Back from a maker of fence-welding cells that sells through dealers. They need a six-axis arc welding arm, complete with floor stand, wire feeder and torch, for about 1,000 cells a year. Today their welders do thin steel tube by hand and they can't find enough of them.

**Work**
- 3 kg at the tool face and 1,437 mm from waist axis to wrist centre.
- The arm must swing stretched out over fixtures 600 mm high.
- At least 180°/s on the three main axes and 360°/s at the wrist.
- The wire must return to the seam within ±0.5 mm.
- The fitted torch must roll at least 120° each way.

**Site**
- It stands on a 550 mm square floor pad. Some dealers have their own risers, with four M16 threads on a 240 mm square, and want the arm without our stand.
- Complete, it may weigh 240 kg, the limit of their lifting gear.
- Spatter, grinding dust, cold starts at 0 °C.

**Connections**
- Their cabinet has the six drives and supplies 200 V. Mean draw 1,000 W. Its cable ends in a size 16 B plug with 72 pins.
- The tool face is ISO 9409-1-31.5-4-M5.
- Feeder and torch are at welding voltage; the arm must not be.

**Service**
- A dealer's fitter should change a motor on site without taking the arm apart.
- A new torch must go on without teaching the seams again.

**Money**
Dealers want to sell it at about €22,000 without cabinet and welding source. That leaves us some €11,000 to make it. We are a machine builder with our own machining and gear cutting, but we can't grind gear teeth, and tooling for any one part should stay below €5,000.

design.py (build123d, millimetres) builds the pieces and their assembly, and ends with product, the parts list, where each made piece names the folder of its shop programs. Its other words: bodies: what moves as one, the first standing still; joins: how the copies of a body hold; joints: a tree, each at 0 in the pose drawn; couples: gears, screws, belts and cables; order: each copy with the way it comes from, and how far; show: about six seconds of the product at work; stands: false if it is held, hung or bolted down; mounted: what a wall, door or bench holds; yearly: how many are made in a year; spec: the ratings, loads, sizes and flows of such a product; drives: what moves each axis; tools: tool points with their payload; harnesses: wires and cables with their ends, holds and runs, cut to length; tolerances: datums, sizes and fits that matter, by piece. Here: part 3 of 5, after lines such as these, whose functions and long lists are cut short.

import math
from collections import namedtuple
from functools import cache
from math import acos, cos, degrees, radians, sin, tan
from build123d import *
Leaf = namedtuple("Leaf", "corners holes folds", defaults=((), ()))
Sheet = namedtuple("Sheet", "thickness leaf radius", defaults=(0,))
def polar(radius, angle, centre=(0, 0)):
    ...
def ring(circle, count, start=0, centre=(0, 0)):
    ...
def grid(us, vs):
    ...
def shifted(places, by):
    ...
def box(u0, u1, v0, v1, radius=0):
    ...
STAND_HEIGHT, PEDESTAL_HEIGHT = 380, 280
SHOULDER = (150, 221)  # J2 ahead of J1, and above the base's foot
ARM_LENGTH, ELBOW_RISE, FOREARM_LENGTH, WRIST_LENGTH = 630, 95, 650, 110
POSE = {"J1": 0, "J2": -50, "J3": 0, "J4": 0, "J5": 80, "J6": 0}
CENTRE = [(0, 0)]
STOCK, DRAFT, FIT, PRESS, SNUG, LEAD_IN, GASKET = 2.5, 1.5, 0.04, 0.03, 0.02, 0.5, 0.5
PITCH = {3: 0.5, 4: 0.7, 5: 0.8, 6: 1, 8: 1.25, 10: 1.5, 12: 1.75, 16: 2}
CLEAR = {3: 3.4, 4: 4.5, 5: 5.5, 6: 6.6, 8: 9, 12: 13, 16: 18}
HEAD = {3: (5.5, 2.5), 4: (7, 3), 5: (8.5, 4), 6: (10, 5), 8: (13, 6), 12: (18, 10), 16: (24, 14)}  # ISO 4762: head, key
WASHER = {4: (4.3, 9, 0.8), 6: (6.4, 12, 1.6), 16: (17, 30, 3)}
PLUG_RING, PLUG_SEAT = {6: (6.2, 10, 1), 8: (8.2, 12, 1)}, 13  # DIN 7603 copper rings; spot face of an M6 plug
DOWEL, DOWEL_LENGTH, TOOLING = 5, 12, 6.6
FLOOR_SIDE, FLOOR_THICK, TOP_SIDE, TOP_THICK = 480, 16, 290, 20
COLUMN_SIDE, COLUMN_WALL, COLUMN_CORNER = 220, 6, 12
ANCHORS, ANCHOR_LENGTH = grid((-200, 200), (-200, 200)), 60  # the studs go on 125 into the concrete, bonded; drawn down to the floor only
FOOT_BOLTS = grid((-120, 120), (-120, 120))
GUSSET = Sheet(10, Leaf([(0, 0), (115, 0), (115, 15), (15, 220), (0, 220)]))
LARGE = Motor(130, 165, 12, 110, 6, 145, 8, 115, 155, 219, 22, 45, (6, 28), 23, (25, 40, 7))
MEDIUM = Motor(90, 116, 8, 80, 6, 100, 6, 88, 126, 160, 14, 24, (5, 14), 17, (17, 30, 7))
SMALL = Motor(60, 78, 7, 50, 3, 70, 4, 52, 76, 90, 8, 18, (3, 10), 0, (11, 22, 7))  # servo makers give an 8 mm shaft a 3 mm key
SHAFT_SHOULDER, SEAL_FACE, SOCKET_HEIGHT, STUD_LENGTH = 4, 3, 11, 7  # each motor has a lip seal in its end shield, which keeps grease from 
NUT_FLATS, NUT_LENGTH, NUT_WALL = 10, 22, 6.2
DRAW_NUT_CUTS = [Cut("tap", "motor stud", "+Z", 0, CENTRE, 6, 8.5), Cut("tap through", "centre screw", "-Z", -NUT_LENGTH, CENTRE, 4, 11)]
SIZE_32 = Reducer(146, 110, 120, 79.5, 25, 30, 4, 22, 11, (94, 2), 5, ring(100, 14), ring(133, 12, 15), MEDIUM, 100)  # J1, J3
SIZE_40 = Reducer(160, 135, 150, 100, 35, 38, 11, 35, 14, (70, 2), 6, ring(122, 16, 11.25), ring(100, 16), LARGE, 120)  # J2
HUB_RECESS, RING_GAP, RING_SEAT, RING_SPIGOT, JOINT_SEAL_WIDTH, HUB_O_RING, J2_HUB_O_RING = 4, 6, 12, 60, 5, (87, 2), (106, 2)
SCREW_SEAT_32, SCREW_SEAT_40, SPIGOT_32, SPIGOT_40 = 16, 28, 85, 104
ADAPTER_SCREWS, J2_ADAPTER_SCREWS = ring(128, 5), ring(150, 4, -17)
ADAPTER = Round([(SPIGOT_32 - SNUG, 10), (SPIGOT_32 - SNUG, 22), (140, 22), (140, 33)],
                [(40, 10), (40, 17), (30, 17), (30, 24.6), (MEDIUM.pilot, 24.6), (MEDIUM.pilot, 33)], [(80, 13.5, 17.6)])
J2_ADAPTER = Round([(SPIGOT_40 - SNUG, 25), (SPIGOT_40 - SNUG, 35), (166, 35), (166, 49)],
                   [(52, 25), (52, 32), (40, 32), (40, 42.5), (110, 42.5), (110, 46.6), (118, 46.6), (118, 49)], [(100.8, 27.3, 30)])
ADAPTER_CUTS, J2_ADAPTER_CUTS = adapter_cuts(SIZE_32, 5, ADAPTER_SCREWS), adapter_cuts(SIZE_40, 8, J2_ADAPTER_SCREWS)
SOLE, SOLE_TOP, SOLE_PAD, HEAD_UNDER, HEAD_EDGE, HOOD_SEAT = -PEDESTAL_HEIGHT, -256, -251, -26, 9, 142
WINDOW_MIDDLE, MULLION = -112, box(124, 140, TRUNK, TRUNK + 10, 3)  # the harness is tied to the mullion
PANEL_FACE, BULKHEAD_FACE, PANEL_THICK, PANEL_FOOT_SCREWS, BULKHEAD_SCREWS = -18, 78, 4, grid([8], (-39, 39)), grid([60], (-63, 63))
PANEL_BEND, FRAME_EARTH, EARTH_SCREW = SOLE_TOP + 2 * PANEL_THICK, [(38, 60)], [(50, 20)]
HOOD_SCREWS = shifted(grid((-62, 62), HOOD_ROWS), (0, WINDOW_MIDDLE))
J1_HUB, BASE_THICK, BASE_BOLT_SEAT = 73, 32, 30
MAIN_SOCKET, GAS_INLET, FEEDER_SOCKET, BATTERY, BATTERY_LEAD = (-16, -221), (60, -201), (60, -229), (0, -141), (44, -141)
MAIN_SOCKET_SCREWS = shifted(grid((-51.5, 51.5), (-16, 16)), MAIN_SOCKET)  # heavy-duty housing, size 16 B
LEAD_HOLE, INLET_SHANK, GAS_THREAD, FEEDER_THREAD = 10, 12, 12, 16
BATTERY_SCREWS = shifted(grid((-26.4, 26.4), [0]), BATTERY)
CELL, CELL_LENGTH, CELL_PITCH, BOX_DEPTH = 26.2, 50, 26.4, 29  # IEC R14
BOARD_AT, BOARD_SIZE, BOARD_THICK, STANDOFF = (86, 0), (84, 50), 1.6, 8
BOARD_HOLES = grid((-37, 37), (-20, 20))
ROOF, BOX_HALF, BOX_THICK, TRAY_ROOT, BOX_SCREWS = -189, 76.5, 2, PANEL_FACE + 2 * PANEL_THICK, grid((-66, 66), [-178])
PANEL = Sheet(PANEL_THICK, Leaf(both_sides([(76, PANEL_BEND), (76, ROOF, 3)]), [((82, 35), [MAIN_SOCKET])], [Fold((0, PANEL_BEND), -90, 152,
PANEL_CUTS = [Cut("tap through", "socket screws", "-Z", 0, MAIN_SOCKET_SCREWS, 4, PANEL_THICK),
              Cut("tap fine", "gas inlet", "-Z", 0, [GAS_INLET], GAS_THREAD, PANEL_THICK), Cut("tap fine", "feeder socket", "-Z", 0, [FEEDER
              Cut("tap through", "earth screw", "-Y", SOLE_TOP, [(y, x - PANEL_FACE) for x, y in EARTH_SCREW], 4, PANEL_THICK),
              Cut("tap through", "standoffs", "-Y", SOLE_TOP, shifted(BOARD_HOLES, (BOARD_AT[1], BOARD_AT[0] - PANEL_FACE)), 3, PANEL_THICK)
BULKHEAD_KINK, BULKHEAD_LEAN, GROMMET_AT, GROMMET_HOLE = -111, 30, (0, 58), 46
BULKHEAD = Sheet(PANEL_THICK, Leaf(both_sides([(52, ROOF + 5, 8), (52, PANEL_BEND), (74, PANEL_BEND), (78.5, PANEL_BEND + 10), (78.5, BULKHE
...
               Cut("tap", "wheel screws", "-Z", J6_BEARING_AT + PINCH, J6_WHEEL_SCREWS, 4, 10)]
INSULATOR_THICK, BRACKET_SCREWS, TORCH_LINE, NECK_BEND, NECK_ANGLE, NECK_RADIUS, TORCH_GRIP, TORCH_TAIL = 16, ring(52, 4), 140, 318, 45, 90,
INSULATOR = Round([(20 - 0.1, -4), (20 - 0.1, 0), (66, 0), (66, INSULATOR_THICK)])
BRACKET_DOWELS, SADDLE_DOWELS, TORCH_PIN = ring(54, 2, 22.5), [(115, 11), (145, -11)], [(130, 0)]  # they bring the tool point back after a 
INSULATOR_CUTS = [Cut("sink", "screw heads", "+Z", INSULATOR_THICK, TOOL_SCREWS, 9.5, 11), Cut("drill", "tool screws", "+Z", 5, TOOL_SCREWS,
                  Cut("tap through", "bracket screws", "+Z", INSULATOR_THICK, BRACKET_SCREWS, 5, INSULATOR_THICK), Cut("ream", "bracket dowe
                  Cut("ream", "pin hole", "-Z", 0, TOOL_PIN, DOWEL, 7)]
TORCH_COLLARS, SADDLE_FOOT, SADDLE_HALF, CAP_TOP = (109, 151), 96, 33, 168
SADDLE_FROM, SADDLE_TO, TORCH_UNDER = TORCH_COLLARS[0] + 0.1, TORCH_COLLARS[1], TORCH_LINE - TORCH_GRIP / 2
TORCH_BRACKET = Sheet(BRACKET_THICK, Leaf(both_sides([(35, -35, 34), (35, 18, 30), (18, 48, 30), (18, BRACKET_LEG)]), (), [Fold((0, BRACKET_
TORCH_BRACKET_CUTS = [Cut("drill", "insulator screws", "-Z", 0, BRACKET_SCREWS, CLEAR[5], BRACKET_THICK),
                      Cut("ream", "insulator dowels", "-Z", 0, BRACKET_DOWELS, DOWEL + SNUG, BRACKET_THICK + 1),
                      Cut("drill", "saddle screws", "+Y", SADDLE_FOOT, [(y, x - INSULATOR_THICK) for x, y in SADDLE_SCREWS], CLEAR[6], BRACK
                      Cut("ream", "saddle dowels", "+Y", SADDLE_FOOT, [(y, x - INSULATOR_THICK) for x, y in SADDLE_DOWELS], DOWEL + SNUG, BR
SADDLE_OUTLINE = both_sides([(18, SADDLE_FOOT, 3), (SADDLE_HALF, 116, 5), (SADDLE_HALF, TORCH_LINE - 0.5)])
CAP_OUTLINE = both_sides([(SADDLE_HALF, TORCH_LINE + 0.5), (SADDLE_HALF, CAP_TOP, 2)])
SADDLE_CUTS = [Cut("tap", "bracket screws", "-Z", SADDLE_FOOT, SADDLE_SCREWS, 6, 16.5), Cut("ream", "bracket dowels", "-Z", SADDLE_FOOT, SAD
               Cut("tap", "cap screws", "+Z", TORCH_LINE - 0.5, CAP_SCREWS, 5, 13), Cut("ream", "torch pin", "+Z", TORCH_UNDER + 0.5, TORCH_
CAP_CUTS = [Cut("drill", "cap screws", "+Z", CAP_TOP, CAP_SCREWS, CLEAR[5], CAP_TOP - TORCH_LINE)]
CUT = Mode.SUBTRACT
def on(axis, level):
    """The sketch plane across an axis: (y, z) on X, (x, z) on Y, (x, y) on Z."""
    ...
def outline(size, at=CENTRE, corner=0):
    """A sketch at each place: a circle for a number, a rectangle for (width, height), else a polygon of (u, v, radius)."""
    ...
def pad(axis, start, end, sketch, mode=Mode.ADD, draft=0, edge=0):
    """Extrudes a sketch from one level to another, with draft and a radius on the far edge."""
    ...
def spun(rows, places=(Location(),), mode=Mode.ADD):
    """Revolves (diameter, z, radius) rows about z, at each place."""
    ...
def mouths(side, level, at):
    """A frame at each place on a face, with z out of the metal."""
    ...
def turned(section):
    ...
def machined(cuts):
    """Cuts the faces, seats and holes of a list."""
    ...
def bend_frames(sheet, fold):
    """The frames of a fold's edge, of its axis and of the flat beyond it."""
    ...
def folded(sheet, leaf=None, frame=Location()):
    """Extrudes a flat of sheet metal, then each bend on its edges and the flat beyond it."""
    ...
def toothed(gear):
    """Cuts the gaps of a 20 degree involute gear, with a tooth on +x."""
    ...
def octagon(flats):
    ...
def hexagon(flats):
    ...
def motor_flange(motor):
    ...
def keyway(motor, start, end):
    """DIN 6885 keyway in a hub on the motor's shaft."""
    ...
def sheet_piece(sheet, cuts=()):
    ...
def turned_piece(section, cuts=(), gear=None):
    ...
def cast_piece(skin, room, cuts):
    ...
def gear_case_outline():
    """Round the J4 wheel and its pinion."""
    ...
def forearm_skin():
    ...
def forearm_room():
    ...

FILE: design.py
def make_forearm():
    return cast_piece(forearm_skin(), forearm_room(), FOREARM_CUTS)


def wrist_cable_cover_skin():
    with BuildPart() as skin:
        pad("Y", CABLE_FACE - STOCK, CABLE_LID_TOP, outline(CABLE_LID_OUTLINE), draft=DRAFT, edge=5)
    return skin.part


def wrist_cable_cover_room():
    with BuildPart() as room:
        pad("Y", CABLE_FACE - STOCK, CABLE_LID_TOP - 4, outline(CABLE_LID_ROOM), draft=3, edge=3)
    return room.part


def make_wrist_cable_cover():
    return cast_piece(wrist_cable_cover_skin(), wrist_cable_cover_room(), CABLE_LID_CUTS)


def wrist_body_skin():
    with BuildPart() as skin:
        pad("Y", 0, WRIST_HALF, outline(WRIST_SIDE), draft=DRAFT, edge=4)
        pad("Y", 30, WRIST_BOSS + STOCK, outline(43), draft=5)
        mirror(about=Plane.XZ)
        pad("X", WRIST_REAR - STOCK, WRIST_FRONT + STOCK, outline((120, 160)), Mode.INTERSECT)
    return skin.part


def wrist_body_room():
    with BuildPart() as room:
        pad("X", WRIST_REAR - 12, J6_MOTOR_FACE - STOCK, outline(WRIST_ROOM))
        pad("X", BODY_CLIP_FACE, J6_MOTOR_FACE, outline(box(BODY_CLIP[0] - 5, BODY_CLIP[0] + 5, -45, BODY_CLIP[1] + 5, 4)), CUT)
        pad("X", WRIST_FRONT + 12, J6_FLOOR + STOCK, outline(48), draft=DRAFT)
    return room.part


def make_wrist_body():
    return cast_piece(wrist_body_skin(), wrist_body_room(), WRIST_CUTS + WRIST_JIG)


# ---- Turned pieces and gears
def make_motor_adapter():
    return turned_piece(ADAPTER, ADAPTER_CUTS)


def make_j2_motor_adapter():
    return turned_piece(J2_ADAPTER, J2_ADAPTER_CUTS)


def make_j4_motor_adapter():
    return turned_piece(J4_ADAPTER, J4_ADAPTER_CUTS)


def make_stop_sleeve():
    return turned_piece(STOP_SLEEVE)


def make_elbow_stop_sleeve():
    return turned_piece(ELBOW_STOP_SLEEVE)


def make_j4_pinion():
    return turned_piece(J4_PINION, J4_PINION_CUTS, J4_PINION_TEETH)


def make_j4_wheel():
    return turned_piece(J4_WHEEL, J4_WHEEL_CUTS, J4_WHEEL_TEETH)


def make_j4_pipe():
    return turned_piece(J4_PIPE, J4_PIPE_CUTS)


def make_j4_sleeve():
    return turned_piece(J4_SLEEVE, J4_SLEEVE_CUTS)


def make_j5_cluster_pinion():
    return turned_piece(CLUSTER_PINION, gear=CLUSTER_TEETH)


def make_j5_first_wheel():
    return turned_piece(J5_FIRST_WHEEL, gear=J5_FIRST_TEETH)


def make_j5_second_wheel():
    return turned_piece(J5_SECOND_WHEEL, J5_SECOND_CUTS, J5_SECOND_TEETH)


def make_j5_output_wheel():
    return turned_piece(J5_OUTPUT, J5_OUTPUT_CUTS, J5_OUTPUT_TEETH)


def make_j5_trunnion():
    return turned_piece(TRUNNION, TRUNNION_CUTS)


def make_j6_pinion():
    return turned_piece(J6_PINION, J6_PINION_CUTS, J6_PINION_TEETH)


def make_j6_wheel():
    return turned_piece(J6_WHEEL, J6_WHEEL_CUTS, J6_WHEEL_TEETH)


def make_nose_ring():
    return turned_piece(NOSE, NOSE_CUTS)


def make_tool_flange():
    return turned_piece(FLANGE, FLANGE_CUTS)


def make_flange_insulator():
    return turned_piece(INSULATOR, INSULATOR_CUTS)


def make_j5_pinion():
    with BuildPart() as pinion:
        turned(J5_PINION)
        keyway(SMALL, J5_PINION_TEETH.start, -SHAFT_SHOULDER)
        toothed(J5_PINION_TEETH)
    return pinion.part


def make_j5_pinion_washer():
    return sheet_piece(PINION_WASHER)


def make_j5_scissor_wheel():
    with BuildPart() as wheel:
        folded(SCISSOR_BLANK)
        machined(SCISSOR_CUTS)
        toothed(SCISSOR_TEETH)
    return wheel.part


def make_scissor_spring():
    with BuildPart() as spring:
        spun(box(SPRING_OUTER - 2 * SPRING_WIRE, SPRING_OUTER, 0, SPRING_FITTED))
    return spring.part


def make_cluster_axle():
    return turned_piece(CLUSTER_AXLE)


def make_draw_nut():
    with BuildPart() as nut:
        pad("Z", 0, -NUT_LENGTH, hexagon(NUT_FLATS))
        machined(DRAW_NUT_CUTS)
    return nut.part


# ---- Sheet metal
def make_connector_panel():
    return sheet_piece(PANEL, PANEL_CUTS)


def make_pedestal_bulkhead():
    return sheet_piece(BULKHEAD, BULKHEAD_CUTS)


def make_connector_cover():
    return sheet_piece(BOX_COVER)


def make_pedestal_hood():
    return sheet_piece(HOOD)


def make_name_plate():
    return sheet_piece(NAME_PLATE)


def make_turret_cable_plate():
    return sheet_piece(CABLE_PLATE)


def make_turret_cable_cover():
    return sheet_piece(GUARD)


def make_arm_cable_channel():
    return sheet_piece(CHANNEL)

def make_elbow_cable_plate():
    return sheet_piece(ELBOW_PLATE)


def make_elbow_cable_shelf():
    return sheet_piece(SHELF)


def make_j4_bearing_clamp():
    return sheet_piece(J4_CLAMP)


def make_feeder_bracket():
    return sheet_piece(FEEDER_BRACKET)


def make_feeder_insulator():
    return sheet_piece(FEEDER_INSULATOR)


def make_wrist_gear_cover():
    return sheet_piece(GEAR_LID, GEAR_LID_CUTS + GEAR_LID_SEATS)


def make_wrist_rear_cover():
    return sheet_piece(WRIST_BACK)


def make_torch_bracket():
    return sheet_piece(TORCH_BRACKET, TORCH_BRACKET_CUTS)


# ---- Torch holder and gaskets
def make_j4_cover_gasket():
    with BuildPart() as gasket:
        pad("Z", 0, GASKET, gear_case_outline())
        for size, at in ((154, [J4_AXIS]), (42, [J4_PINION_AXIS]), (CLEAR[5], CASE_SCREWS + CASE_DOWELS)):
            pad("Z", 0, GASKET, outline(size, at), CUT)
    return gasket.part


def motor_gasket(motor):
    with BuildPart() as gasket:
        pad("Z", 0, GASKET, motor_flange(motor))
        for size, at in ((motor.pilot + 1, CENTRE), (CLEAR[motor.screw], ring(motor.circle, 4, 45))):
            pad("Z", 0, GASKET, outline(size, at), CUT)
    return gasket.part


def make_j4_motor_gasket():
    return motor_gasket(MEDIUM)


def make_wrist_motor_gasket():
    return motor_gasket(SMALL)


def make_wrist_gear_gasket():
    return sheet_piece(Sheet(GASKET, Leaf(GEAR_LID_OUTLINE, [(GEAR_ROOM, CENTRE), (CLEAR[4], GEAR_LID_SCREWS)])))


def make_wrist_cable_gasket():
    return sheet_piece(Sheet(GASKET, Leaf(CABLE_LID_OUTLINE, [(CABLE_LID_ROOM, CENTRE), (CLEAR[4], CABLE_LID_SCREWS)])))


def make_wrist_rear_gasket():
    return sheet_piece(Sheet(GASKET, Leaf(WRIST_BACK.leaf.corners, [(WRIST_ROOM, CENTRE), (CLEAR[3], BACK_SCREWS)])))


def make_j4_adapter_gasket():
    with BuildPart() as gasket:
        pad("Z", 0, GASKET, outline(MOTOR_PAD, corner=24))
        for size, at in ((J4_NOSE + 1, CENTRE), (CLEAR[6], J4_ADAPTER_SCREWS), (92, [polar(-J4_CENTRES, J4_ANGLE)])):
            pad("Z", 0, GASKET, outline(size, at), CUT)
    return gasket.part


def holder_half(corners, cuts):
    with BuildPart() as half:
        pad("X", SADDLE_FROM, SADDLE_TO, outline(corners))
        pad("X", SADDLE_FROM, SADDLE_TO, outline(TORCH_GRIP, [(0, TORCH_LINE)]), CUT)
        machined(cuts)
    return half.part


def make_torch_saddle():
    return holder_half(SADDLE_OUTLINE, SADDLE_CUTS)


def make_torch_cap():
    return holder_half(CAP_OUTLINE, CAP_CUTS)


# ---- Bought units
@cache
def make_motor_stator(motor):
    with BuildPart() as stator:
        pad("Z", 0, motor.plate, motor_flange(motor))
        pad("Z", 0, -motor.spigot, outline(motor.pilot - SNUG))
        if motor.spigot > SEAL_FACE:
            pad("Z", -SEAL_FACE, -motor.spigot, outline(motor.pilot - 16), CUT)
        pad("Z", -SEAL_FACE, motor.seal[2] - SEAL_FACE, outline(motor.seal[1]), CUT)
        pad("Z", motor.plate, motor.stator, octagon(motor.side - 2), edge=1)
        pad("Z", 0, motor.plate, outline(CLEAR[motor.screw], ring(motor.circle, 4, 45)), CUT)
        pad("Z", 0, motor.stator, outline(motor.shaft + 3.06), CUT)
        pad("Z", motor.plate + 4, motor.stator, outline(motor.side * 0.55 + 1), CUT)
    return stator.part


@cache
def make_motor_rotor(motor):
    drum, journal, (width, length) = motor.side * 0.55, motor.shaft + 3, motor.key
    with BuildPart() as rotor:
        spun([(0, -motor.reach), (motor.shaft - 1, -motor.reach), (motor.shaft, LEAD_IN - motor.reach), (motor.shaft, -SHAFT_SHOULDER), (journal, -SHAFT_SHOULDER),
              (journal, motor.plate + 4.2), (drum, motor.plate + 4.2), (drum, motor.stator - 0.2), (journal, motor.stator - 0.2),
              (journal, motor.stator + 6), (drum, motor.stator + 6), (drum, motor.stator + 9), (journal, motor.stator + 9),  # brake disc
              (journal, motor.brake + 3), (drum, motor.brake + 3), (drum, motor.brake + 4), (0, motor.brake + 4)])  # code disc
        pad("X", motor.shaft, motor.shaft / 2 - 0.6 * width, outline((width - SNUG, length), [(0, key_middle(motor))], width / 2 - SNUG), CUT)  # DIN 6885 keyseat, P9
        if motor.socket:
            pad("Z", -motor.reach, -motor.reach - STUD_LENGTH, outline(6))
        else:
            pad("Z", -motor.reach, 9 - motor.reach, outline(3), CUT)
    return rotor.part


def key_middle(motor):
    return -(motor.reach + SHAFT_SHOULDER) / 2


@cache
def make_key(motor):
    width, length = motor.key
    with BuildPart() as key:
        pad("X", motor.shaft / 2 - 0.6 * width, motor.shaft / 2 + 0.4 * width, outline((width, length), [(0, key_middle(motor))], width / 2 - 0.01))
    return key.part


def power_socket(motor):
    return motor.side / 2 - 1 + (SOCKET_HEIGHT if motor.socket else 4), 0, (motor.stator + motor.brake) / 2


def encoder_socket(motor):
    return (motor.side * 0.45 + SOCKET_HEIGHT, 0, motor.brake + 13) if motor.socket else (motor.side / 2, 0, motor.brake + 5)


@cache
def make_motor_brake(motor):
    mouth, _, height = power_socket(motor)
    with BuildPart() as brake:
        pad("Z", motor.stator, motor.brake, octagon(motor.side - 2), edge=1)
        pad("X", 0, mouth, outline(motor.socket + 3 if motor.socket else (23, 11), [(0, height)]))
        pad("X", mouth, mouth - (12 if motor.socket else 6), outline(motor.socket or (19.5, 7.5), [(0, height)]), CUT)
        if motor.socket:
            pad("X", mouth - 12, mouth - 1, outline(motor.socket - 5, [(0, height)]))  # contact insert
        pad("Z", motor.stator, motor.brake, outline(motor.shaft + 3.06), CUT)
        pad("Z", motor.stator + 5.7, motor.stator + 9.3, outline(motor.side * 0.55 + 2), CUT)
    return brake.part


@cache
def make_motor_encoder(motor):
    step, (mouth, _, height) = motor.brake + (motor.length - motor.brake) * 0.7, encoder_socket(motor)
    with BuildPart() as cap:
        pad("Z", motor.brake, step, octagon(motor.side * 0.94), draft=3, edge=motor.side / 30)
        pad("Z", step, motor.length, octagon(motor.side * 0.76), draft=6, edge=motor.side / 50)
        pad("Z", motor.brake, step - 3, outline(motor.side * 0.66), CUT)
        if motor.socket:
            pad("X", motor.side * 0.4, mouth, outline(15, [(0, height)]))
            pad("X", mouth, mouth - 9, outline(12, [(0, height)]), CUT)
            pad("X", mouth - 9, mouth - 1, outline(8, [(0, height)]))  # contact insert
            pad("Z", motor.length, motor.brake + 8, outline(10, ring(motor.side * 0.88, 4, 45)), CUT)
            pad("Z", motor.brake + 8, motor.brake + 11, outline(5.5, ring(motor.side * 0.85, 4, 45)))
            pad("Z", motor.length, motor.length - 1, outline((motor.side / 5, motor.side / 2), [(motor.side / 8, 0)], 2), CUT)
        else:
            pad("X", motor.side * 0.4, mouth, outline((14, 8), [(0, height)]))
            pad("X", mouth, mouth - 4, outline((11.5, 6), [(0, height)]), CUT)
    return cap.part


def make_reducer_hub(unit):
    """Circular spline and inner ring of the crossed roller bearing."""
    hub, bottom = unit.hub - SNUG, unit.floor + 0.5 - unit.length
    with BuildPart() as part:
        spun([(unit.cam + 2.2, 0), (hub - 1, 0), (hub, -LEAD_IN), (hub, -14), (hub + 8, -18), (hub, -22), (hub, bottom), (unit.cam + 2.2, bottom)])
        pad("Z", 0, -21, outline(unit.screw, unit.hub_holes), CUT)
    return part.part


def make_reducer_ring(unit):
    """Flexspline and outer ring of the crossed roller bearing."""
    bore, end, floor, (inside, cord) = unit.hub + 0.06, -unit.length, unit.floor - unit.length, unit.o_ring
    with BuildPart() as part:
        spun([(8, end), (unit.ring - 1, end), (unit.ring - FIT, end + LEAD_IN), (unit.ring - FIT, -RING_GAP), (unit.seal, -RING_GAP), (unit.seal, -RING_GAP - JOINT_SEAL_WIDTH),
              (bore, -RING_GAP - JOINT_SEAL_WIDTH), (bore, -14), (bore + 8, -18), (bore, -22), (bore, floor),
              (unit.cam + 1.8, floor), (unit.cam + 1.8, -2), (unit.cam + 0.2, -2), (unit.cam + 0.2, floor), (8, floor)])
        spun(box(inside - 0.6, inside + 2.4 * cord, end, end + 0.8 * cord), mode=CUT)
        if unit is SIZE_40:
            pad("Z", end, floor, outline(unit.screw, unit.ring_holes), CUT)
        else:
            spun([(8, end), (RING_SPIGOT - FIT, end), (RING_SPIGOT - FIT, end - 2.5), (RING_SPIGOT - 1, end - 3), (8, end - 3)])
            pad("Z", end, 0, outline(CLEAR[5], unit.ring_holes), CUT)
            pad("Z", -RING_SEAT, 0, outline(9.5, unit.ring_holes), CUT)
    return part.part


def nut_end(unit):
    return unit.wall + unit.adapter - unit.motor.reach - NUT_LENGTH


def make_wave_generator(unit):
    top, end, shaft = unit.wall + unit.adapter - SHAFT_SHOULDER, nut_end(unit), unit.motor.shaft
    with BuildPart() as cam:
        spun([(shaft, top), (unit.neck - 2, top), (unit.neck, top - 2), (unit.neck, -2), (unit.cam, -2), (unit.cam, -15), (unit.cam - 2, -16), (unit.neck, -16),
              (unit.neck, end - NUT_WALL), (CLEAR[4], end - NUT_WALL), (CLEAR[4], end - 0.5), (shaft, end - 0.5)])
        keyway(unit.motor, top, end + NUT_LENGTH)
    return cam.part


@cache
def make_tube(bore, outside, width):
    """A washer, shim, clip or needle sleeve."""
    with BuildPart() as tube:
        spun(box(bore, outside, 0, width))
    return tube.part


@cache
def make_bearing_ring(size, inner):
    bore, outside, width = size
    race = bore + (outside - bore) * 0.42
    with BuildPart() as part:
        spun(box(bore, race, 0, width, 0.5) if inner else box(race + 0.06, outside, 0, width, 0.5))
        if not inner:
            for start in (0, width - 0.3):
                spun(box(race, outside - (outside - bore) * 0.3, start, start + 0.3), mode=CUT)
    return part.part


@cache
def make_oil_seal(shaft, outside, width):
    depth = outside - shaft
    with BuildPart() as seal:
        spun([(shaft + 0.3 * depth, 0), (outside, 0, 0.5), (outside, width, 0.5), (outside - 0.25 * depth, width), (outside - 0.25 * depth, 0.3 * width),
              (shaft + 0.5 * depth, 0.3 * width), (shaft + 0.35 * depth, 0.9 * width), (shaft, 0.8 * width), (shaft, 0.65 * width)])
    return seal.part


@cache
def make_o_ring(bore, cord):
    with BuildPart() as seal:
        Torus((bore + cord) / 2, cord / 2)
    return seal.part


@cache
def make_screw(d, length):
    head, key = HEAD[d]
    with BuildPart() as screw:
        spun([(0, -length), (0.8 * d, -length), (d, 0.1 * d - length), (d, 0), (head, 0), (head, 0.9 * d), (head - 0.2 * d, d), (0, d)])
        pad("Z", d, 0.45 * d, hexagon(key), CUT)
    return screw.part


@cache
def make_pin(d, length):
    with BuildPart() as pin:
        pad("Z", 0, length, outline(d))
        chamfer(pin.edges().filter_by(GeomType.CIRCLE), 0.4)
    return pin.part


def make_anchor_stud():
    with BuildPart() as stud:
        pad("Z", 0, -ANCHOR_LENGTH, outline(16))
    return stud.part


def make_external_circlip_ring():
    inner = EXTERNAL_CIRCLIP_GROOVE / 2  # it sits on the groove's floor
    across = EXTERNAL_CIRCLIP_GAP / 2 + EXTERNAL_CIRCLIP_WIDE / 2  # from the middle to a plier hole
    with BuildPart() as ring:
        with BuildSketch() as flat:
            with Locations((0, 0.2 * EXTERNAL_CIRCLIP_B)):
                Circle(inner + 0.8 * EXTERNAL_CIRCLIP_B)  # off centre: the ring thins towards its lugs
            with Locations((-across, -0.6 * inner), (across, -0.6 * inner)):
                Rectangle(EXTERNAL_CIRCLIP_WIDE, inner + EXTERNAL_CIRCLIP_LUG, align=(Align.CENTER, Align.MAX))
            Circle(inner + EXTERNAL_CIRCLIP_LUG, mode=Mode.INTERSECT)
            Circle(inner, mode=Mode.SUBTRACT)
            Rectangle(EXTERNAL_CIRCLIP_GAP, inner + 2 * EXTERNAL_CIRCLIP_LUG, align=(Align.CENTER, Align.MAX), mode=Mode.SUBTRACT)
            fillet(flat.vertices(), 0.15 * EXTERNAL_CIRCLIP_B)
            down = math.sqrt((inner + EXTERNAL_CIRCLIP_LUG - EXTERNAL_CIRCLIP_HOLE) ** 2 - across**2)
            with Locations((-across, -down), (across, -down)):
                Circle(EXTERNAL_CIRCLIP_HOLE / 2, mode=Mode.SUBTRACT)  # for the pliers
        extrude(amount=EXTERNAL_CIRCLIP_T)
    return ring.part


def make_needle_bearing_cup():
    with BuildPart() as cup:
        Cylinder((NEEDLE_BEARING_OD + SNUG) / 2, NEEDLE_BEARING_L)  # oversize, until its bore presses it to size
        fillet(cup.edges().filter_by(GeomType.CIRCLE), 0.8 * NEEDLE_BEARING_WALL)  # drawn and rolled over
        Cylinder(NEEDLE_BEARING_OD / 2 - NEEDLE_BEARING_WALL, NEEDLE_BEARING_L - 2 * NEEDLE_BEARING_WALL, mode=Mode.SUBTRACT)
        Cylinder(NEEDLE_BEARING_BORE / 2 + 0.2 * NEEDLE_BEARING_NEEDLE, NEEDLE_BEARING_L, mode=Mode.SUBTRACT)  # the lips keep the cage in
    return Pos(0, 0, NEEDLE_BEARING_L / 2) * cup.part


def make_needle_bearing_needles():
    middle, room = (NEEDLE_BEARING_BORE + NEEDLE_BEARING_NEEDLE) / 2, NEEDLE_BEARING_L - 2 * NEEDLE_BEARING_WALL
    with BuildPart() as needles:
        Cylinder(middle + 0.25 * NEEDLE_BEARING_NEEDLE, room - 0.2)  # the cage
        Cylinder(middle - 0.2 * NEEDLE_BEARING_NEEDLE, room, mode=Mode.SUBTRACT)
        with PolarLocations(middle, NEEDLE_BEARING_N):
            Cylinder(NEEDLE_BEARING_NEEDLE / 2 - 0.01, room - 0.4 * NEEDLE_BEARING_NEEDLE - 0.6)
    return Pos(0, 0, NEEDLE_BEARING_L / 2) * needles.part


def make_button_screw(length):
    with BuildPart() as screw:  # ISO 7380 M3
        spun([(0, -length), (2.4, -length), (3, 0.3 - length), (3, 0), (5.7, 0), (5.7, 0.4), (4.2, 1.3), (2.8, 1.65), (0, 1.65)])
        pad("Z", 1.65, 0.6, hexagon(2), CUT)
    return screw.part


def make_set_screw(d, length):
    with BuildPart() as screw:
        spun([(0, -length), (0.8 * d, -length), (d, 0.1 * d - length), (d, 0), (0, 0)])
        pad("Z", 0, -0.5 * d, hexagon(d / 2), CUT)
    return screw.part


def make_anchor_nut():
    with BuildPart() as nut:
        pad("Z", 0, 14.8, hexagon(24))
        pad("Z", 0, 14.8, outline(16), CUT)
    return nut.part


def make_eyebolt():
    with BuildPart() as eye:  # DIN 580 M10
        spun([(0, -17), (10, -17), (10, 0), (25, 0), (25, 4), (16, 9), (0, 9)])
        with Locations(Pos(0, 0, 24) * Rot(90, 0, 0)):
            Torus(17.5, 5)
    return eye.part


def make_stop_buffer(stop):
    with BuildPart() as buffer:
        spun([(stop.post - 0.5, 0), (stop.buffer, 0), (stop.buffer, BUMPER_HEIGHT, 2), (stop.post - 0.5, BUMPER_HEIGHT)])
    return buffer.part


def make_main_socket():
    with BuildPart() as socket:
        pad("Z", 0, -4, outline((113, 43), corner=4))
        pad("Z", -4, -29, outline((93, 41), corner=5))
        pad("Z", 0, 10, outline((78, 33), corner=2))
        pad("Y", -27, 27, outline(7, grid((-30, 30), [-18])))  # pivots of the two locking levers
        for end in (-1, 1):
            for side in (-1, 1):
                pad("Y", 23 * side, 26 * side, outline([(end * x, z, 2) for x, z in ((22, -12), (36, -12), (60, -30), (60, -38), (48, -38), (36, -29), (22, -38))]))
            pad("Y", -24, 24, outline(4, [(end * 57.5, -34)]))
        pad("Z", -29, -14, outline((84, 34), corner=3), CUT)
        pad("Z", 0, -4, outline(CLEAR[4], shifted(MAIN_SOCKET_SCREWS, (-MAIN_SOCKET[0], -MAIN_SOCKET[1]))), CUT)
    return socket.part


def make_panel_inlet(thread, bore):
    with BuildPart() as inlet:
        pad("Z", 0, -5, hexagon(thread + 5))
        pad("Z", -16, INLET_SHANK, outline(thread))
        pad("Z", -16, INLET_SHANK if bore < 9 else -6, outline(bore), CUT)
    return inlet.part


def make_battery_box():
    with BuildPart() as case:
        pad("Z", 0, -BOX_DEPTH, outline((4 * CELL_PITCH + 4, CELL_LENGTH + 4), corner=3))
        pad("Z", -2, -BOX_DEPTH, outline((4 * CELL_PITCH, CELL_LENGTH), corner=1), CUT)
        pad("Z", 0, -2, outline(CLEAR[4], grid((-CELL_PITCH, CELL_PITCH), [0])), CUT)
        pad("Z", 3 - BOX_DEPTH, 1.5 - BOX_DEPTH, outline((1, 20), grid((-2 * CELL_PITCH - 2, 2 * CELL_PITCH + 2), [0])))  # catches for the lid
    return case.part


def make_battery_lid():
    with BuildPart() as lid:
        pad("Z", 5 - BOX_DEPTH, -2 - BOX_DEPTH, outline((4 * CELL_PITCH + 7, CELL_LENGTH + 7), corner=4.5), edge=1)
        pad("Z", 5 - BOX_DEPTH, -BOX_DEPTH, outline((4 * CELL_PITCH + 4.1, CELL_LENGTH + 4.1), corner=3), CUT)
        pad("Z", 3 - BOX_DEPTH, 1.4 - BOX_DEPTH, outline((1.1, 21), grid((-2 * CELL_PITCH - 2, 2 * CELL_PITCH + 2), [0])), CUT)
    return lid.part


def make_grommet(bore, hole):
    with BuildPart() as bush:
        spun([(bore, 0), (hole - 1, 0), (hole + 0.4, 1), (hole + 0.4, PANEL_THICK), (hole + 4, PANEL_THICK), (hole + 4, PANEL_THICK + 1.5, 1), (bore, PANEL_THICK + 1.5, 1)])
    return bush.part


def make_pipe_grommet():
    with BuildPart() as grommet:
        spun([(J4_BORE - 6, -2), (J4_BORE + 6, -2, 1), (J4_BORE + 6, 0), (J4_BORE + 1.2, 0), (J4_BORE + 1.2, 11), (J4_BORE - 1, 13), (J4_BORE - 6, 13),
              (PIPE_LIP + 2, 22), (PIPE_LIP, 22), (PIPE_LIP, 21), (J4_BORE - 6, 11)])
    return grommet.part


def make_standoff():
    with BuildPart() as standoff:
        pad("Z", 0, STANDOFF, hexagon(5.5))
        pad("Z", 0, LEAD_IN - PANEL_THICK, outline(3))
        pad("Z", STANDOFF, 2, outline(3), CUT)
    return standoff.part


def make_encoder_board():
    with BuildPart() as board:
        pad("Z", 0, BOARD_THICK, outline(BOARD_SIZE))
        pad("Z", 0, BOARD_THICK, outline(3.2, BOARD_HOLES), CUT)
    return board.part


def make_p_clip(bore, screw, reach):
    with BuildPart() as clip:
        pad("X", -4, 4, outline(bore + 2, [(reach, bore / 2 + 1)]))
        pad("Z", 0, 2, outline(box(-4, 4, -screw - 1, reach)))
        pad("X", -4, 4, outline(bore, [(reach, bore / 2 + 1)]), CUT)
        pad("Z", 0, 2, outline(CLEAR[screw]), CUT)
    return clip.part


def make_insulating_bush():
    with BuildPart() as bush:
        spun([(6.2, -8), (BUSH, -8), (BUSH, 0), (20, 0), (20, BUSH_COLLAR), (6.2, BUSH_COLLAR)])
    return bush.part


def make_feeder_body():
    with BuildPart() as body:
        pad("Y", 22, 98, outline([(FEEDER_REAR, FEEDER_FOOT), (62, FEEDER_FOOT), (74, 250, 10), (74, 318, 10), (20, 345, 20), (FEEDER_REAR, 335, 16)]), edge=3)
        pad("Y", 98, 106, outline(38, grid((-24, 26), (WIRE_LINE[1] - 19.5, WIRE_LINE[1] + 19.5))), edge=2)  # feed rolls
        pad("X", FEEDER_REAR, FEEDER_REAR - 22, outline(14, [WIRE_LINE]), edge=2)  # wire inlet
        pad("Y", 68, INLET_FACE, outline(box(FEEDER_REAR - 30, FEEDER_REAR + 6, 208, 262, 5)), edge=2)  # gas and control inlets
        spun([(13, 0), (26, 0), (26, 18, 2), (13, 18)], mouths("-X", FEEDER_REAR, [CURRENT_SOCKET]))  # IEC 60974-12 socket, 13 mm pin
        pad("X", -30, 62, outline(12, [(WIRE_LINE[0], 342)]))  # pressure arm
        pad("Z", FEEDER_FOOT, FEEDER_FOOT + 12, outline(6, FEEDER_SCREWS), CUT)
    return body.part


def make_feeder_motor():
    with BuildPart() as motor:
        spun([(0, 22), (110, 22), (110, -8), (142, -8, 2), (142, -20, 3), (128, -20), (124, -36, 8), (46, -42), (42, -54, 4), (0, -54)], mouths("+Y", 0, [FEEDER_MOTOR]))
        pad("Y", -30, BRUSH_FACE, outline(20, BRUSH_CAPS), edge=3)
        pad("Y", -19, -23, outline(5, ring(134, 6, 30, FEEDER_MOTOR)))
    return motor.part


def make_feeder_knob():
    with BuildPart() as knob:
        spun([(0, 62), (26, 62), (30, 112, 4), (0, 112)], mouths("+X", 0, [(WIRE_LINE[0], 342)]))
    return knob.part


def make_feeder_outlet():
    with BuildPart() as outlet:
        spun([(0, 74), (24, 74), (24, 92), (36, 92, 2), (36, 120, 2), (0, 120)], mouths("+X", 0, [WIRE_LINE]))
    return outlet.part


def make_feeder_boot():
    with BuildPart() as boot:
        spun([(0, 120), (40, 120, 4), (40, 235), (26, OUTLET_END), (0, OUTLET_END)], mouths("+X", 0, [WIRE_LINE]))
    return boot.part


def make_feeder_valve():
    with BuildPart() as valve:
        pad("Z", FEEDER_FOOT, VALVE_TOP, outline((34, 24), VALVE_AT, 2))
        pad("Z", FEEDER_FOOT + 3, VALVE_TOP - 3, outline([(38, 22), (72, -8, 10), (125, -8), (125, 8), (78, 8, 5), (60, 22)]))  # gas way from the body
        pad("X", VALVE_AT[0][0], VALVE_OUTLET[0], outline(13, [VALVE_OUTLET[1:]]), edge=1)
    return valve.part


def make_feeder_valve_coil():
    with BuildPart() as coil:
        pad("Z", VALVE_TOP, VALVE_TOP + 26, outline(24, VALVE_AT), edge=2)
    return coil.part


def make_torch_body():
    with BuildPart() as body:
        spun([(0, TORCH_TAIL), (24, TORCH_TAIL), (30, 30), (36, 32), (36, 52), (30, 54), (30, 62), (38, 64), (38, 92), (48, 96), (48, TORCH_COLLARS[0]), (TORCH_GRIP, TORCH_COLLARS[0]),
              (TORCH_GRIP, TORCH_COLLARS[1]), (50, TORCH_COLLARS[1]), (48, 172, 6), (32, 186), (30, 205), (0, 205)], mouths("+X", 0, [(0, TORCH_LINE)]))
        pad("Z", TORCH_UNDER - 1, TORCH_UNDER + 7, outline((DOWEL + 2, DOWEL + SNUG), TORCH_PIN, DOWEL / 2), CUT)  # index slot
    return body.part


def nozzle_frame():
    """On the neck's corner, with z toward the arc."""
    return Pos(NECK_BEND, 0, TORCH_LINE) * Rot(0, 90 + NECK_ANGLE, 0)


def make_torch_neck():
    with BuildPart() as neck:
        with BuildLine():
            FilletPolyline((240, 0, TORCH_LINE), (NECK_BEND, 0, TORCH_LINE), (nozzle_frame() * Pos(0, 0, 95)).position, radius=NECK_RADIUS)
        with BuildSketch(on("X", 240)):
            add(outline(17, [(0, TORCH_LINE)]))
        sweep()
        spun([(0, 205), (28, 205), (28, 240, 2), (20, 252), (0, 252)], mouths("+X", 0, [(0, TORCH_LINE)]))
        spun([(0, 88), (21, 88), (21, 108), (16, 108), (16, 135), (0, 135)], [nozzle_frame()])  # gas diffuser
    return neck.part


def make_contact_tip():
    with BuildPart() as tip:
        spun([(1.2, 135), (8, 135), (8, 172), (4, 180), (1.2, 180)], [nozzle_frame()])
    return tip.part


def make_gas_nozzle():
    with BuildPart() as nozzle:
        spun([(16, 108), (23, 108), (23, 160), (18, 182), (15, 182), (19, 160), (19, 125), (16, 125)], [nozzle_frame()])
    return nozzle.part


# ---- Where everything stands
def mesh_angle(wheel_angle, toward, wheel, pinion):
    """How a pinion lies when it stands in the direction toward from a wheel that is turned by wheel_angle."""
    return toward + 180 + 180 / pinion.teeth - (wheel_angle - toward) * wheel.teeth / pinion.teeth


def across(frame, axis, level=0, at=(0, 0)):
    return frame * on(axis, level).location * Pos(*at)


def on_face(frame, side, level, at):
    return [frame * mouth for mouth in mouths(side, level, at)]


def up(frame, z):
    return frame * Pos(0, 0, z)


FLOOR, FLIP = Location(), Rot(180, 0, 0)
BASE = Pos(0, 0, STAND_HEIGHT + PEDESTAL_HEIGHT)
TURRET = BASE * Rot(0, 0, POSE["J1"])
ARM = TURRET * Pos(SHOULDER[0], 0, SHOULDER[1]) * Rot(0, POSE["J2"], 0)
CASING = ARM * Pos(0, 0, ARM_LENGTH) * Rot(0, POSE["J3"], 0)
FOREARM = CASING * Pos(0, 0, ELBOW_RISE) * Rot(POSE["J4"], 0, 0)
WRIST = FOREARM * Pos(FOREARM_LENGTH, 0, 0) * Rot(0, POSE["J5"], 0)
SPINDLE = WRIST * Rot(POSE["J6"], 0, 0)
TOOL = SPINDLE * Pos(WRIST_LENGTH, 0, 0)
PANEL_FRAME = across(BASE, "X", PANEL_FACE)
BULKHEAD_FRAME = across(BASE, "X", BULKHEAD_FACE)
GROMMET_FRAME = BULKHEAD_FRAME * bend_frames(BULKHEAD, BULKHEAD.leaf.folds[0])[2] * Pos(*GROMMET_AT)
BOARD_FRAME = BASE * Pos(*BOARD_AT, SOLE_TOP + PANEL_THICK + STANDOFF) * Rot(0, 0, -90)
ROLL, TWIST, BEND = across(FOREARM, "X"), across(SPINDLE, "X"), across(WRIST, "Y")
GEAR_CASE, CHEEKS = across(CASING, "X", 0, J4_AXIS), across(FOREARM, "Y", 0, J5_AXIS)
UNITS = {"J1": SIZE_32, "J2": SIZE_40, "J3": SIZE_32}
HUBS = {"J1": up(TURRET, J1_HUB), "J2": across(TURRET, "Y", J2_HUB, SHOULDER) * FLIP, "J3": across(CASING, "Y", J3_HUB) * FLIP}
RINGS = {"J1": up(BASE, J1_HUB), "J2": across(ARM, "Y", J2_HUB) * FLIP, "J3": across(ARM, "Y", J3_HUB, ELBOW) * FLIP}
RING_BODY = {"J1": "base", "J2": "arm", "J3": "arm"}
MOTOR_BODY = {"J1": "turret", "J2": "turret", "J3": "casing", "J4": "casing", "J5": "forearm", "J6": "wrist"}
MOTOR_SIZE = {"J1": MEDIUM, "J2": LARGE, "J3": MEDIUM, "J4": MEDIUM, "J5": SMALL, "J6": SMALL}
MOTORS = {j: up(HUBS[j], UNITS[j].wall + UNITS[j].adapter) * Rot(0, 0, sockets) for j, sockets in (("J1", 90), ("J2", 90), ("J3", 180))}
ROTORS = dict(MOTORS)
for j, seat, sockets, phase in (("J4", across(CASING, "X", J4_MOTOR_FACE, J4_PINION_AXIS), 180, mesh_angle(POSE["J4"], J4_ANGLE, J4_WHEEL_TEETH, J4_PINION_TEETH)),
                                ("J5", across(FOREARM, "Y", -CHEEK, J5_MOTOR_AXIS), 180, mesh_angle(0, 180, J5_FIRST_TEETH, J5_PINION_TEETH)),
                                ("J6", across(WRIST, "X", J6_MOTOR_FACE, J6_PINION_AXIS), -90, mesh_angle(POSE["J6"], 90, J6_WHEEL_TEETH, J6_PINION_TEETH))):
    MOTORS[j], ROTORS[j] = (seat * Rot(0, 0, angle) * FLIP for angle in (sockets, phase))
AXLES = [across(FOREARM, "Y", 0, at) for at in J5_AXLES]
CLUSTERS = [up(AXLES[0], CLUSTER_AT) * Rot(0, 0, mesh_angle(SCISSOR_TURN / 2, 180, J5_SECOND_TEETH, CLUSTER_TEETH)),
            up(AXLES[1], CLUSTER_AT + CLUSTER_LENGTH) * Rot(0, 0, mesh_angle(-POSE["J5"] - SCISSOR_TURN / 2, 180, J5_OUTPUT_TEETH, CLUSTER_TEETH)) * FLIP]
SECOND_WHEEL = up(AXLES[1], CLUSTER_AT + CLUSTER_LENGTH - CLUSTER_TEETH.start)
SCISSOR_FACES = [up(SECOND_WHEEL, J5_SECOND_TEETH.end), up(BEND, J5_OUTPUT_TEETH.start) * FLIP]

# ---- Parts list: each piece, and the body and place of each of its copies
PIECES, COPIES, SCREWS = {}, {}, {}
YELLOW, STAND_YELLOW, GREY, BLACK, RED = "#ecc913 paint", "#f0b40c paint", "#3a3b3d paint", "#17181a paint", "#c4162b plastic"
IRON, CAST_ALU, ALU, PLATE, SHEET, GEAR_STEEL = "cast iron", "aluminium A356", "aluminium 6061-T6", "mild steel S235", "steel DC01", "alloy steel 42CrMo4"
STRONG_PLATE = "structural steel S355"


def copies(*names):
    """The copies of these pieces; a name with its number stands for itself."""
    return [copy for name in names for copy in COPIES if name in (copy, copy.rpartition("-")[0])]


def part(name, entry, body, *places):
    PIECES[name] = entry
    for place in places:
        COPIES[f"{name}-{len(copies(name)) + 1}"] = body, place


def made(name, material, finish, body, *places):
    part(name, {"folder": name.lower().replace(" ", "_"), "material": material, "finish": finish}, body, *places)


def bought(title, material, finish, grams, threads=()):
    return {"bought": title, "material": material, "finish": finish, "grams": grams, "threads": list(threads)}


def threads(d, start, end, at=CENTRE, male=False, pitch=None):
    return [{"male": male, "d": d, "pitch": pitch or PITCH[d], "from": [*p, start], "to": [*p, end]} for p in at]


def screws(name, d, length, body, *face):
    """Blackened cap screws, class 12.9, set with thread lock."""
    SCREWS[name] = d, length
    part(name, {"bought": f"ISO4762 M{d}x{length}", "finish": "blackened steel"}, body, *on_face(*face))


def plugs(name, d, body, *face):
    """Grease plugs: short cap screws on copper rings."""
    _, outside, thick = PLUG_RING[d]
    for seat in on_face(*face):
        part(name + " ring", bought(f"flat sealing ring DIN 7603 {d} x {outside} x {thick}, copper, for M{d}", "copper", "copper", 0.5), body, seat)
        screws(name, d, 8 if d == 6 else 12, body, seat, "+Z", thick, CENTRE)


def stops(name, stop, steel, grams, body, *face):
    """A steel post, bolted into its bore, takes the lug's blow through an elastic jacket; after a crash at speed both are changed."""
    for seat in on_face(*face):
        made(name + " sleeve", steel, "blackened steel", body, seat)
        part(name + " buffer", bought(f"rubber sleeve {stop.buffer} x {stop.post - 0.5} x {BUMPER_HEIGHT}, NBR 90 Shore A", "rubber NBR", "black rubber", grams), body, seat)
        screws(name + " screw", 12, stop.screw, body, seat, "+Z", STOP_SEAT, CENTRE)


def dowels(name, body, *face):
    """Pins that stand half in the face and half out of it."""
    part(name, {"bought": f"ISO2338 {DOWEL}x{DOWEL_LENGTH}"}, body, *(up(mouth, -DOWEL_LENGTH / 2) for mouth in on_face(*face)))

def bearing(name, title, grams, outer_body, inner_body, *places):
    part(name + " outer ring", bought(title, "bearing steel", "ground steel", 0.6 * grams), outer_body, *places)
    part(name + " inner ring", bought(title, "bearing steel", "ground steel", 0.4 * grams), inner_body, *places)


def oil_seal(size):
    # Drawn as fitted: free, its rubber case is 0.2 wider than the bore and its lip narrower than the shaft
    return bought("rotary shaft seal {} x {} x {}, NBR".format(*size), "rubber NBR", "black rubber", round(size[1] * size[2] / 20))


def o_ring(size):
    return {"bought": "ORING {}x{}".format(*size), "material": "rubber NBR", "finish": "black rubber"}


def joint_seal(unit):
    return unit.hub, unit.seal, JOINT_SEAL_WIDTH


G75, G80, G110, J2_SPIGOT_RING = (74.4, 3.1), (79.4, 3.1), (109.4, 3.1), (100, 2)
MOTOR_SEAL, J2_MOTOR_SEAL, J4_SEAL, J4_REAR_SEAL, PINION_BEARING = (25, 40, 7), (35, 52, 7), (80, 100, 10), (70, 90, 10), (20, 32, 7)

made("Floor plate", PLATE, STAND_YELLOW, "base", FLOOR)
made("Stand column", PLATE, STAND_YELLOW, "base", up(FLOOR, FLOOR_THICK))
made("Stand gusset", PLATE, STAND_YELLOW, "base", *(across(Rot(0, 0, a), "Y", GUSSET.thickness / 2, (COLUMN_SIDE / 2, FLOOR_THICK)) for a in range(0, 360, 90)))
made("Stand top", PLATE, STAND_YELLOW, "base", up(FLOOR, STAND_HEIGHT - TOP_THICK))
part("Anchor stud", {"bought": f"ROD M16x{ANCHOR_LENGTH}"}, "base", *on_face(FLOOR, "+Z", ANCHOR_LENGTH, ANCHORS))
part("Anchor washer", {"bought": "ISO7089 M16"}, "base", *on_face(FLOOR, "+Z", FLOOR_THICK, ANCHORS))
part("Anchor nut", {"bought": "ISO4032 M16"}, "base", *on_face(FLOOR, "+Z", FLOOR_THICK + WASHER[16][2], ANCHORS))
made("Pedestal", IRON, GREY, "base", BASE)
screws("Pedestal bolt", 16, 45, "base", BASE, "+Z", SOLE_PAD, FOOT_BOLTS)
made("Pedestal hood", SHEET, GREY, "base", across(BASE, "X", HOOD_SEAT + HOOD_DEPTH + 3 * HOOD.thickness, (0, WINDOW_MIDDLE)))
screws("Hood screw", 6, 12, "base", BASE, "+X", HOOD_SEAT + HOOD.thickness, HOOD_SCREWS)
made("Base", IRON, GREY, "base", BASE)
screws("Base bolt", 16, 55, "base", BASE, "+Z", BASE_BOLT_SEAT, FOOT_BOLTS)
made("Connector panel", PLATE, GREY, "base", PANEL_FRAME)
screws("Panel screw", 6, 12, "base", BASE, "+Z", SOLE_TOP + PANEL_THICK, PANEL_FOOT_SCREWS)
made("Pedestal bulkhead", PLATE, GREY, "base", BULKHEAD_FRAME)
screws("Bulkhead screw", 6, 12, "base", BASE, "+Z", SOLE_TOP + PANEL_THICK, BULKHEAD_SCREWS)
part("Harness grommet", bought("split rubber cable bush with one flange, for a 46 mm hole", "rubber", "black rubber", 5), "base", GROMMET_FRAME)
made("Connector cover", SHEET, GREY, "base", up(BASE, ROOF))
screws("Connector cover screw", 4, 8, "base", BULKHEAD_FRAME, "-Z", -BOX_THICK, BOX_SCREWS)
part("Main socket", bought("heavy-duty panel connector, size 16 B, 72 crimp pins, 250 V 10 A", "aluminium", "grey paint", 240), "base", PANEL_FRAME * Pos(*MAIN_SOCKET))
screws("Socket screw", 4, 8, "base", PANEL_FRAME, "-Z", -4, MAIN_SOCKET_SCREWS)
screws("Earth screw", 4, 6, "base", BASE, "+Z", SOLE_TOP + PANEL_THICK, EARTH_SCREW)
screws("Frame earth screw", 6, 12, "base", BASE, "+Z", SOLE_TOP, FRAME_EARTH)  # the toothed washers under both earth lugs are left out
GAS_SHANK, FEEDER_SHANK = (threads(d, 0, INLET_SHANK, male=True, pitch=1) for d in (GAS_THREAD, FEEDER_THREAD))
part("Gas inlet", bought("bulkhead push-in fitting M12x1 for 8 mm hose", "brass", "nickel", 18, GAS_SHANK), "base", PANEL_FRAME * Pos(*GAS_INLET))
part("Feeder socket", bought("M17 panel socket, 6 pins, 14 A, shank M16x1", "brass", "nickel", 30, FEEDER_SHANK), "base", PANEL_FRAME * Pos(*FEEDER_SOCKET))
part("Battery box", bought("battery case for 4 C cells, with lid and leads", "ABS", "black plastic", 40), "base", BULKHEAD_FRAME * Pos(*BATTERY))
part("Battery lid", bought("battery case for 4 C cells, with lid and leads", "ABS", "black plastic", 16), "base", BULKHEAD_FRAME * Pos(*BATTERY))
part("Lead grommet", bought("rubber cable bush with one flange, for a 10 mm hole", "rubber", "black rubber", 0.5), "base", BULKHEAD_FRAME * Pos(*BATTERY_LEAD))
screws("Battery box screw", 4, 6, "base", BULKHEAD_FRAME, "-Z", -2, BATTERY_SCREWS)
part("Backup cell", bought("alkaline C cell LR14, 1.5 V", "steel", "copper", 66), "base",
     *on_face(BULKHEAD_FRAME * Pos(*BATTERY), "+Y", -CELL_LENGTH / 2, [((k - 1.5) * CELL_PITCH, -2 - CELL / 2) for k in range(4)]))
part("Board standoff", bought("hexagon standoff M3 x 8, male and female", "brass", "nickel", 2, threads(3, 0, LEAD_IN - PANEL_THICK, male=True) + threads(3, STANDOFF, 2)), "base",
     *on_face(BOARD_FRAME, "+Z", -STANDOFF, BOARD_HOLES))
made("Encoder board", "FR4", "green", "base", BOARD_FRAME)
screws("Board screw", 3, 6, "base", BOARD_FRAME, "+Z", BOARD_THICK, BOARD_HOLES)

for j, motor in MOTOR_SIZE.items():
    size, rating, grams = {LARGE: ("Large", "1400 W 4.5 N m, brake 8 N m", 7800), MEDIUM: ("Medium", "750 W 2.4 N m, brake 3 N m", 3000),
                           SMALL: ("Small", "200 W 0.64 N m, brake 1.3 N m", 1100)}[motor]
    title, (width, length) = f"AC servo motor 200 V {rating}, absolute encoder, sealed shaft", motor.key
    shaft_end = threads(6, -motor.reach, -motor.reach - STUD_LENGTH, male=True) if motor.socket else threads(3, -motor.reach, 9 - motor.reach)
    part(size + " motor stator", bought(title, "aluminium", BLACK, 0.56 * grams), MOTOR_BODY[j], MOTORS[j])
    part(size + " motor rotor", bought(title, "steel", "ground steel", 0.2 * grams, shaft_end), j + " rotor", ROTORS[j])
    part(size + " motor brake", bought(title, "steel", BLACK, 0.2 * grams), MOTOR_BODY[j], MOTORS[j])
    part(size + " motor encoder", bought(title, "PBT-GF30", RED, 0.04 * grams), MOTOR_BODY[j], MOTORS[j])
    part(size + " motor oil seal", oil_seal(motor.seal) | {"bought": title}, MOTOR_BODY[j], up(MOTORS[j], motor.seal[2] - SEAL_FACE) * FLIP)
    part(size + " key", bought(f"parallel key DIN 6885 A {width} x {width} x {length}", "steel C45", "steel", width * width * length / 130), j + " rotor", ROTORS[j])

for j, unit in UNITS.items():
    size, rating, grams = ("40", 382, 5000) if unit is SIZE_40 else ("32", 178, 3200)
    title, body, top = f"strain wave reducer, unit {size}, {unit.ratio} to 1, {rating} N m, with crossed roller bearing", MOTOR_BODY[j], unit.wall + unit.adapter
    part(f"Reducer {size} circular spline", bought(title, "alloy steel", "ground steel", 0.24 * grams, threads(unit.screw, 0, -21, unit.hub_holes)), body, HUBS[j])
    part(f"Reducer {size} flexspline", bought(title, "alloy steel", "blackened steel", 0.54 * grams, threads(unit.screw, -unit.length, unit.floor - unit.length, unit.ring_holes) * (unit is SIZE_40)), RING_BODY[j], RINGS[j])
    part(f"Reducer {size} wave generator", bought(title, "alloy steel", "ground steel", 0.22 * grams), j + " rotor", up(ROTORS[j], -top))
    part(f"Reducer {size} oil seal", oil_seal(joint_seal(unit)), RING_BODY[j], up(RINGS[j], -RING_GAP) * FLIP)
    part(f"Reducer {size} O-ring", o_ring(unit.o_ring), RING_BODY[j], up(RINGS[j], 0.4 * unit.o_ring[1] - unit.length))
    part("Sealing washer", bought("sealing washer M4", "steel", "zinc steel", 0.3), j + " rotor", up(HUBS[j], nut_end(unit) - NUT_WALL) * FLIP)
    screws("Wave generator screw", 4, 16, j + " rotor", HUBS[j], "-Z", nut_end(unit) - NUT_WALL - WASHER[4][2], CENTRE)
    screws(j + " hub screw", unit.screw, 40 if unit is SIZE_40 else 35, body, HUBS[j], "+Z", SCREW_SEAT_40 if unit is SIZE_40 else SCREW_SEAT_32, unit.hub_holes)
for j in ("J1", "J2", "J3", "J4"):
    motor = MOTOR_SIZE[j]
    made("Draw nut", "free-cutting steel 11SMnPb30", "blackened steel", j + " rotor", up(ROTORS[j], -motor.reach))
    screws(j + " motor screw", motor.screw, 25 if motor is LARGE else 16, MOTOR_BODY[j], MOTORS[j], "+Z", motor.plate, ring(motor.circle, 4, 45))
for j in ("J1", "J3"):
    made("Motor adapter", ALU, "black anodised aluminium", MOTOR_BODY[j], HUBS[j])
    part("Hub O-ring", o_ring(HUB_O_RING), MOTOR_BODY[j], up(HUBS[j], 0.4 * HUB_O_RING[1]))
    part("G75 O-ring", o_ring(G75), MOTOR_BODY[j], up(MOTORS[j], -MEDIUM.spigot - 1.2))
    part("G80 O-ring", o_ring(G80), MOTOR_BODY[j], up(HUBS[j], sum(ADAPTER.grooves[0][1:]) / 2))
    part("Motor oil seal", oil_seal(MOTOR_SEAL), MOTOR_BODY[j], up(HUBS[j], ADAPTER.inside[1][1]) * FLIP)
    screws(j + " ring screw", 5, 30, RING_BODY[j], RINGS[j], "+Z", -RING_SEAT, SIZE_32.ring_holes)
    screws(j + " adapter screw", 5, 20, MOTOR_BODY[j], HUBS[j], "+Z", SIZE_32.wall + SIZE_32.adapter, ADAPTER_SCREWS)
made("J2 motor adapter", ALU, YELLOW, "turret", HUBS["J2"])
part("J2 adapter O-ring", o_ring(J2_SPIGOT_RING), "turret", up(HUBS["J2"], sum(J2_ADAPTER.grooves[0][1:]) / 2))
part("G110 O-ring", o_ring(G110), "turret", up(MOTORS["J2"], -1.2))
part("J2 motor oil seal", oil_seal(J2_MOTOR_SEAL), "turret", up(HUBS["J2"], J2_ADAPTER.inside[1][1]) * FLIP)
part("J2 hub O-ring", o_ring(J2_HUB_O_RING), "turret", up(HUBS["J2"], 0.4 * J2_HUB_O_RING[1]))
# At 12.5 kN a screw, J2's ring holds 1,500 N m by friction, against the brake's 960.
part("J2 ring washer", bought("hardened washer ISO 7089 M6, 300 HV", "steel C45", "blackened steel", 1), "arm", *on_face(ARM, "-Y", ARM_SCREW_SEAT, SIZE_40.ring_holes))
screws("J2 ring screw", SIZE_40.screw, 25, "arm", ARM, "-Y", ARM_SCREW_SEAT - WASHER[6][2], SIZE_40.ring_holes)
screws("J2 adapter screw", 8, 25, "turret", HUBS["J2"], "+Z", SIZE_40.wall + SIZE_40.adapter, J2_ADAPTER_SCREWS)

made("Turret", IRON, YELLOW, "turret", TURRET)
part("Eyebolt", bought("eye bolt DIN 580 M10", "steel", "zinc steel", 110, threads(10, 0, -17, male=True)), "turret", TURRET * Pos(*SHOULDER_EYE, LIFT_PAD), TURRET * Pos(*REAR_EYE, DECK))
stops("Stop", SHOULDER_STOP, GEAR_STEEL, 21, "turret", TURRET, "-Y", J2_OUTER, J2_STOPS)
screws("Dress boss screw", 8, 12, "turret", TURRET, "-Y", J2_OUTER, SIDE_BOSSES)
plugs("Turret grease plug", 6, "turret", TURRET, "-Y", J1_PLUG, J1_GREASE_PORT)
plugs("Turret grease plug", 6, "turret", TURRET, "+Y", J1_OUTLET, J1_GREASE_PORT)
plugs("Turret grease plug", 6, "turret", TURRET, "+X", J2_DRAIN_SEAT, J2_DRAIN)
made("Name plate", "aluminium 5052-H32", "aluminium", "turret", across(TURRET, "Y", TURRET_WALL[1]))
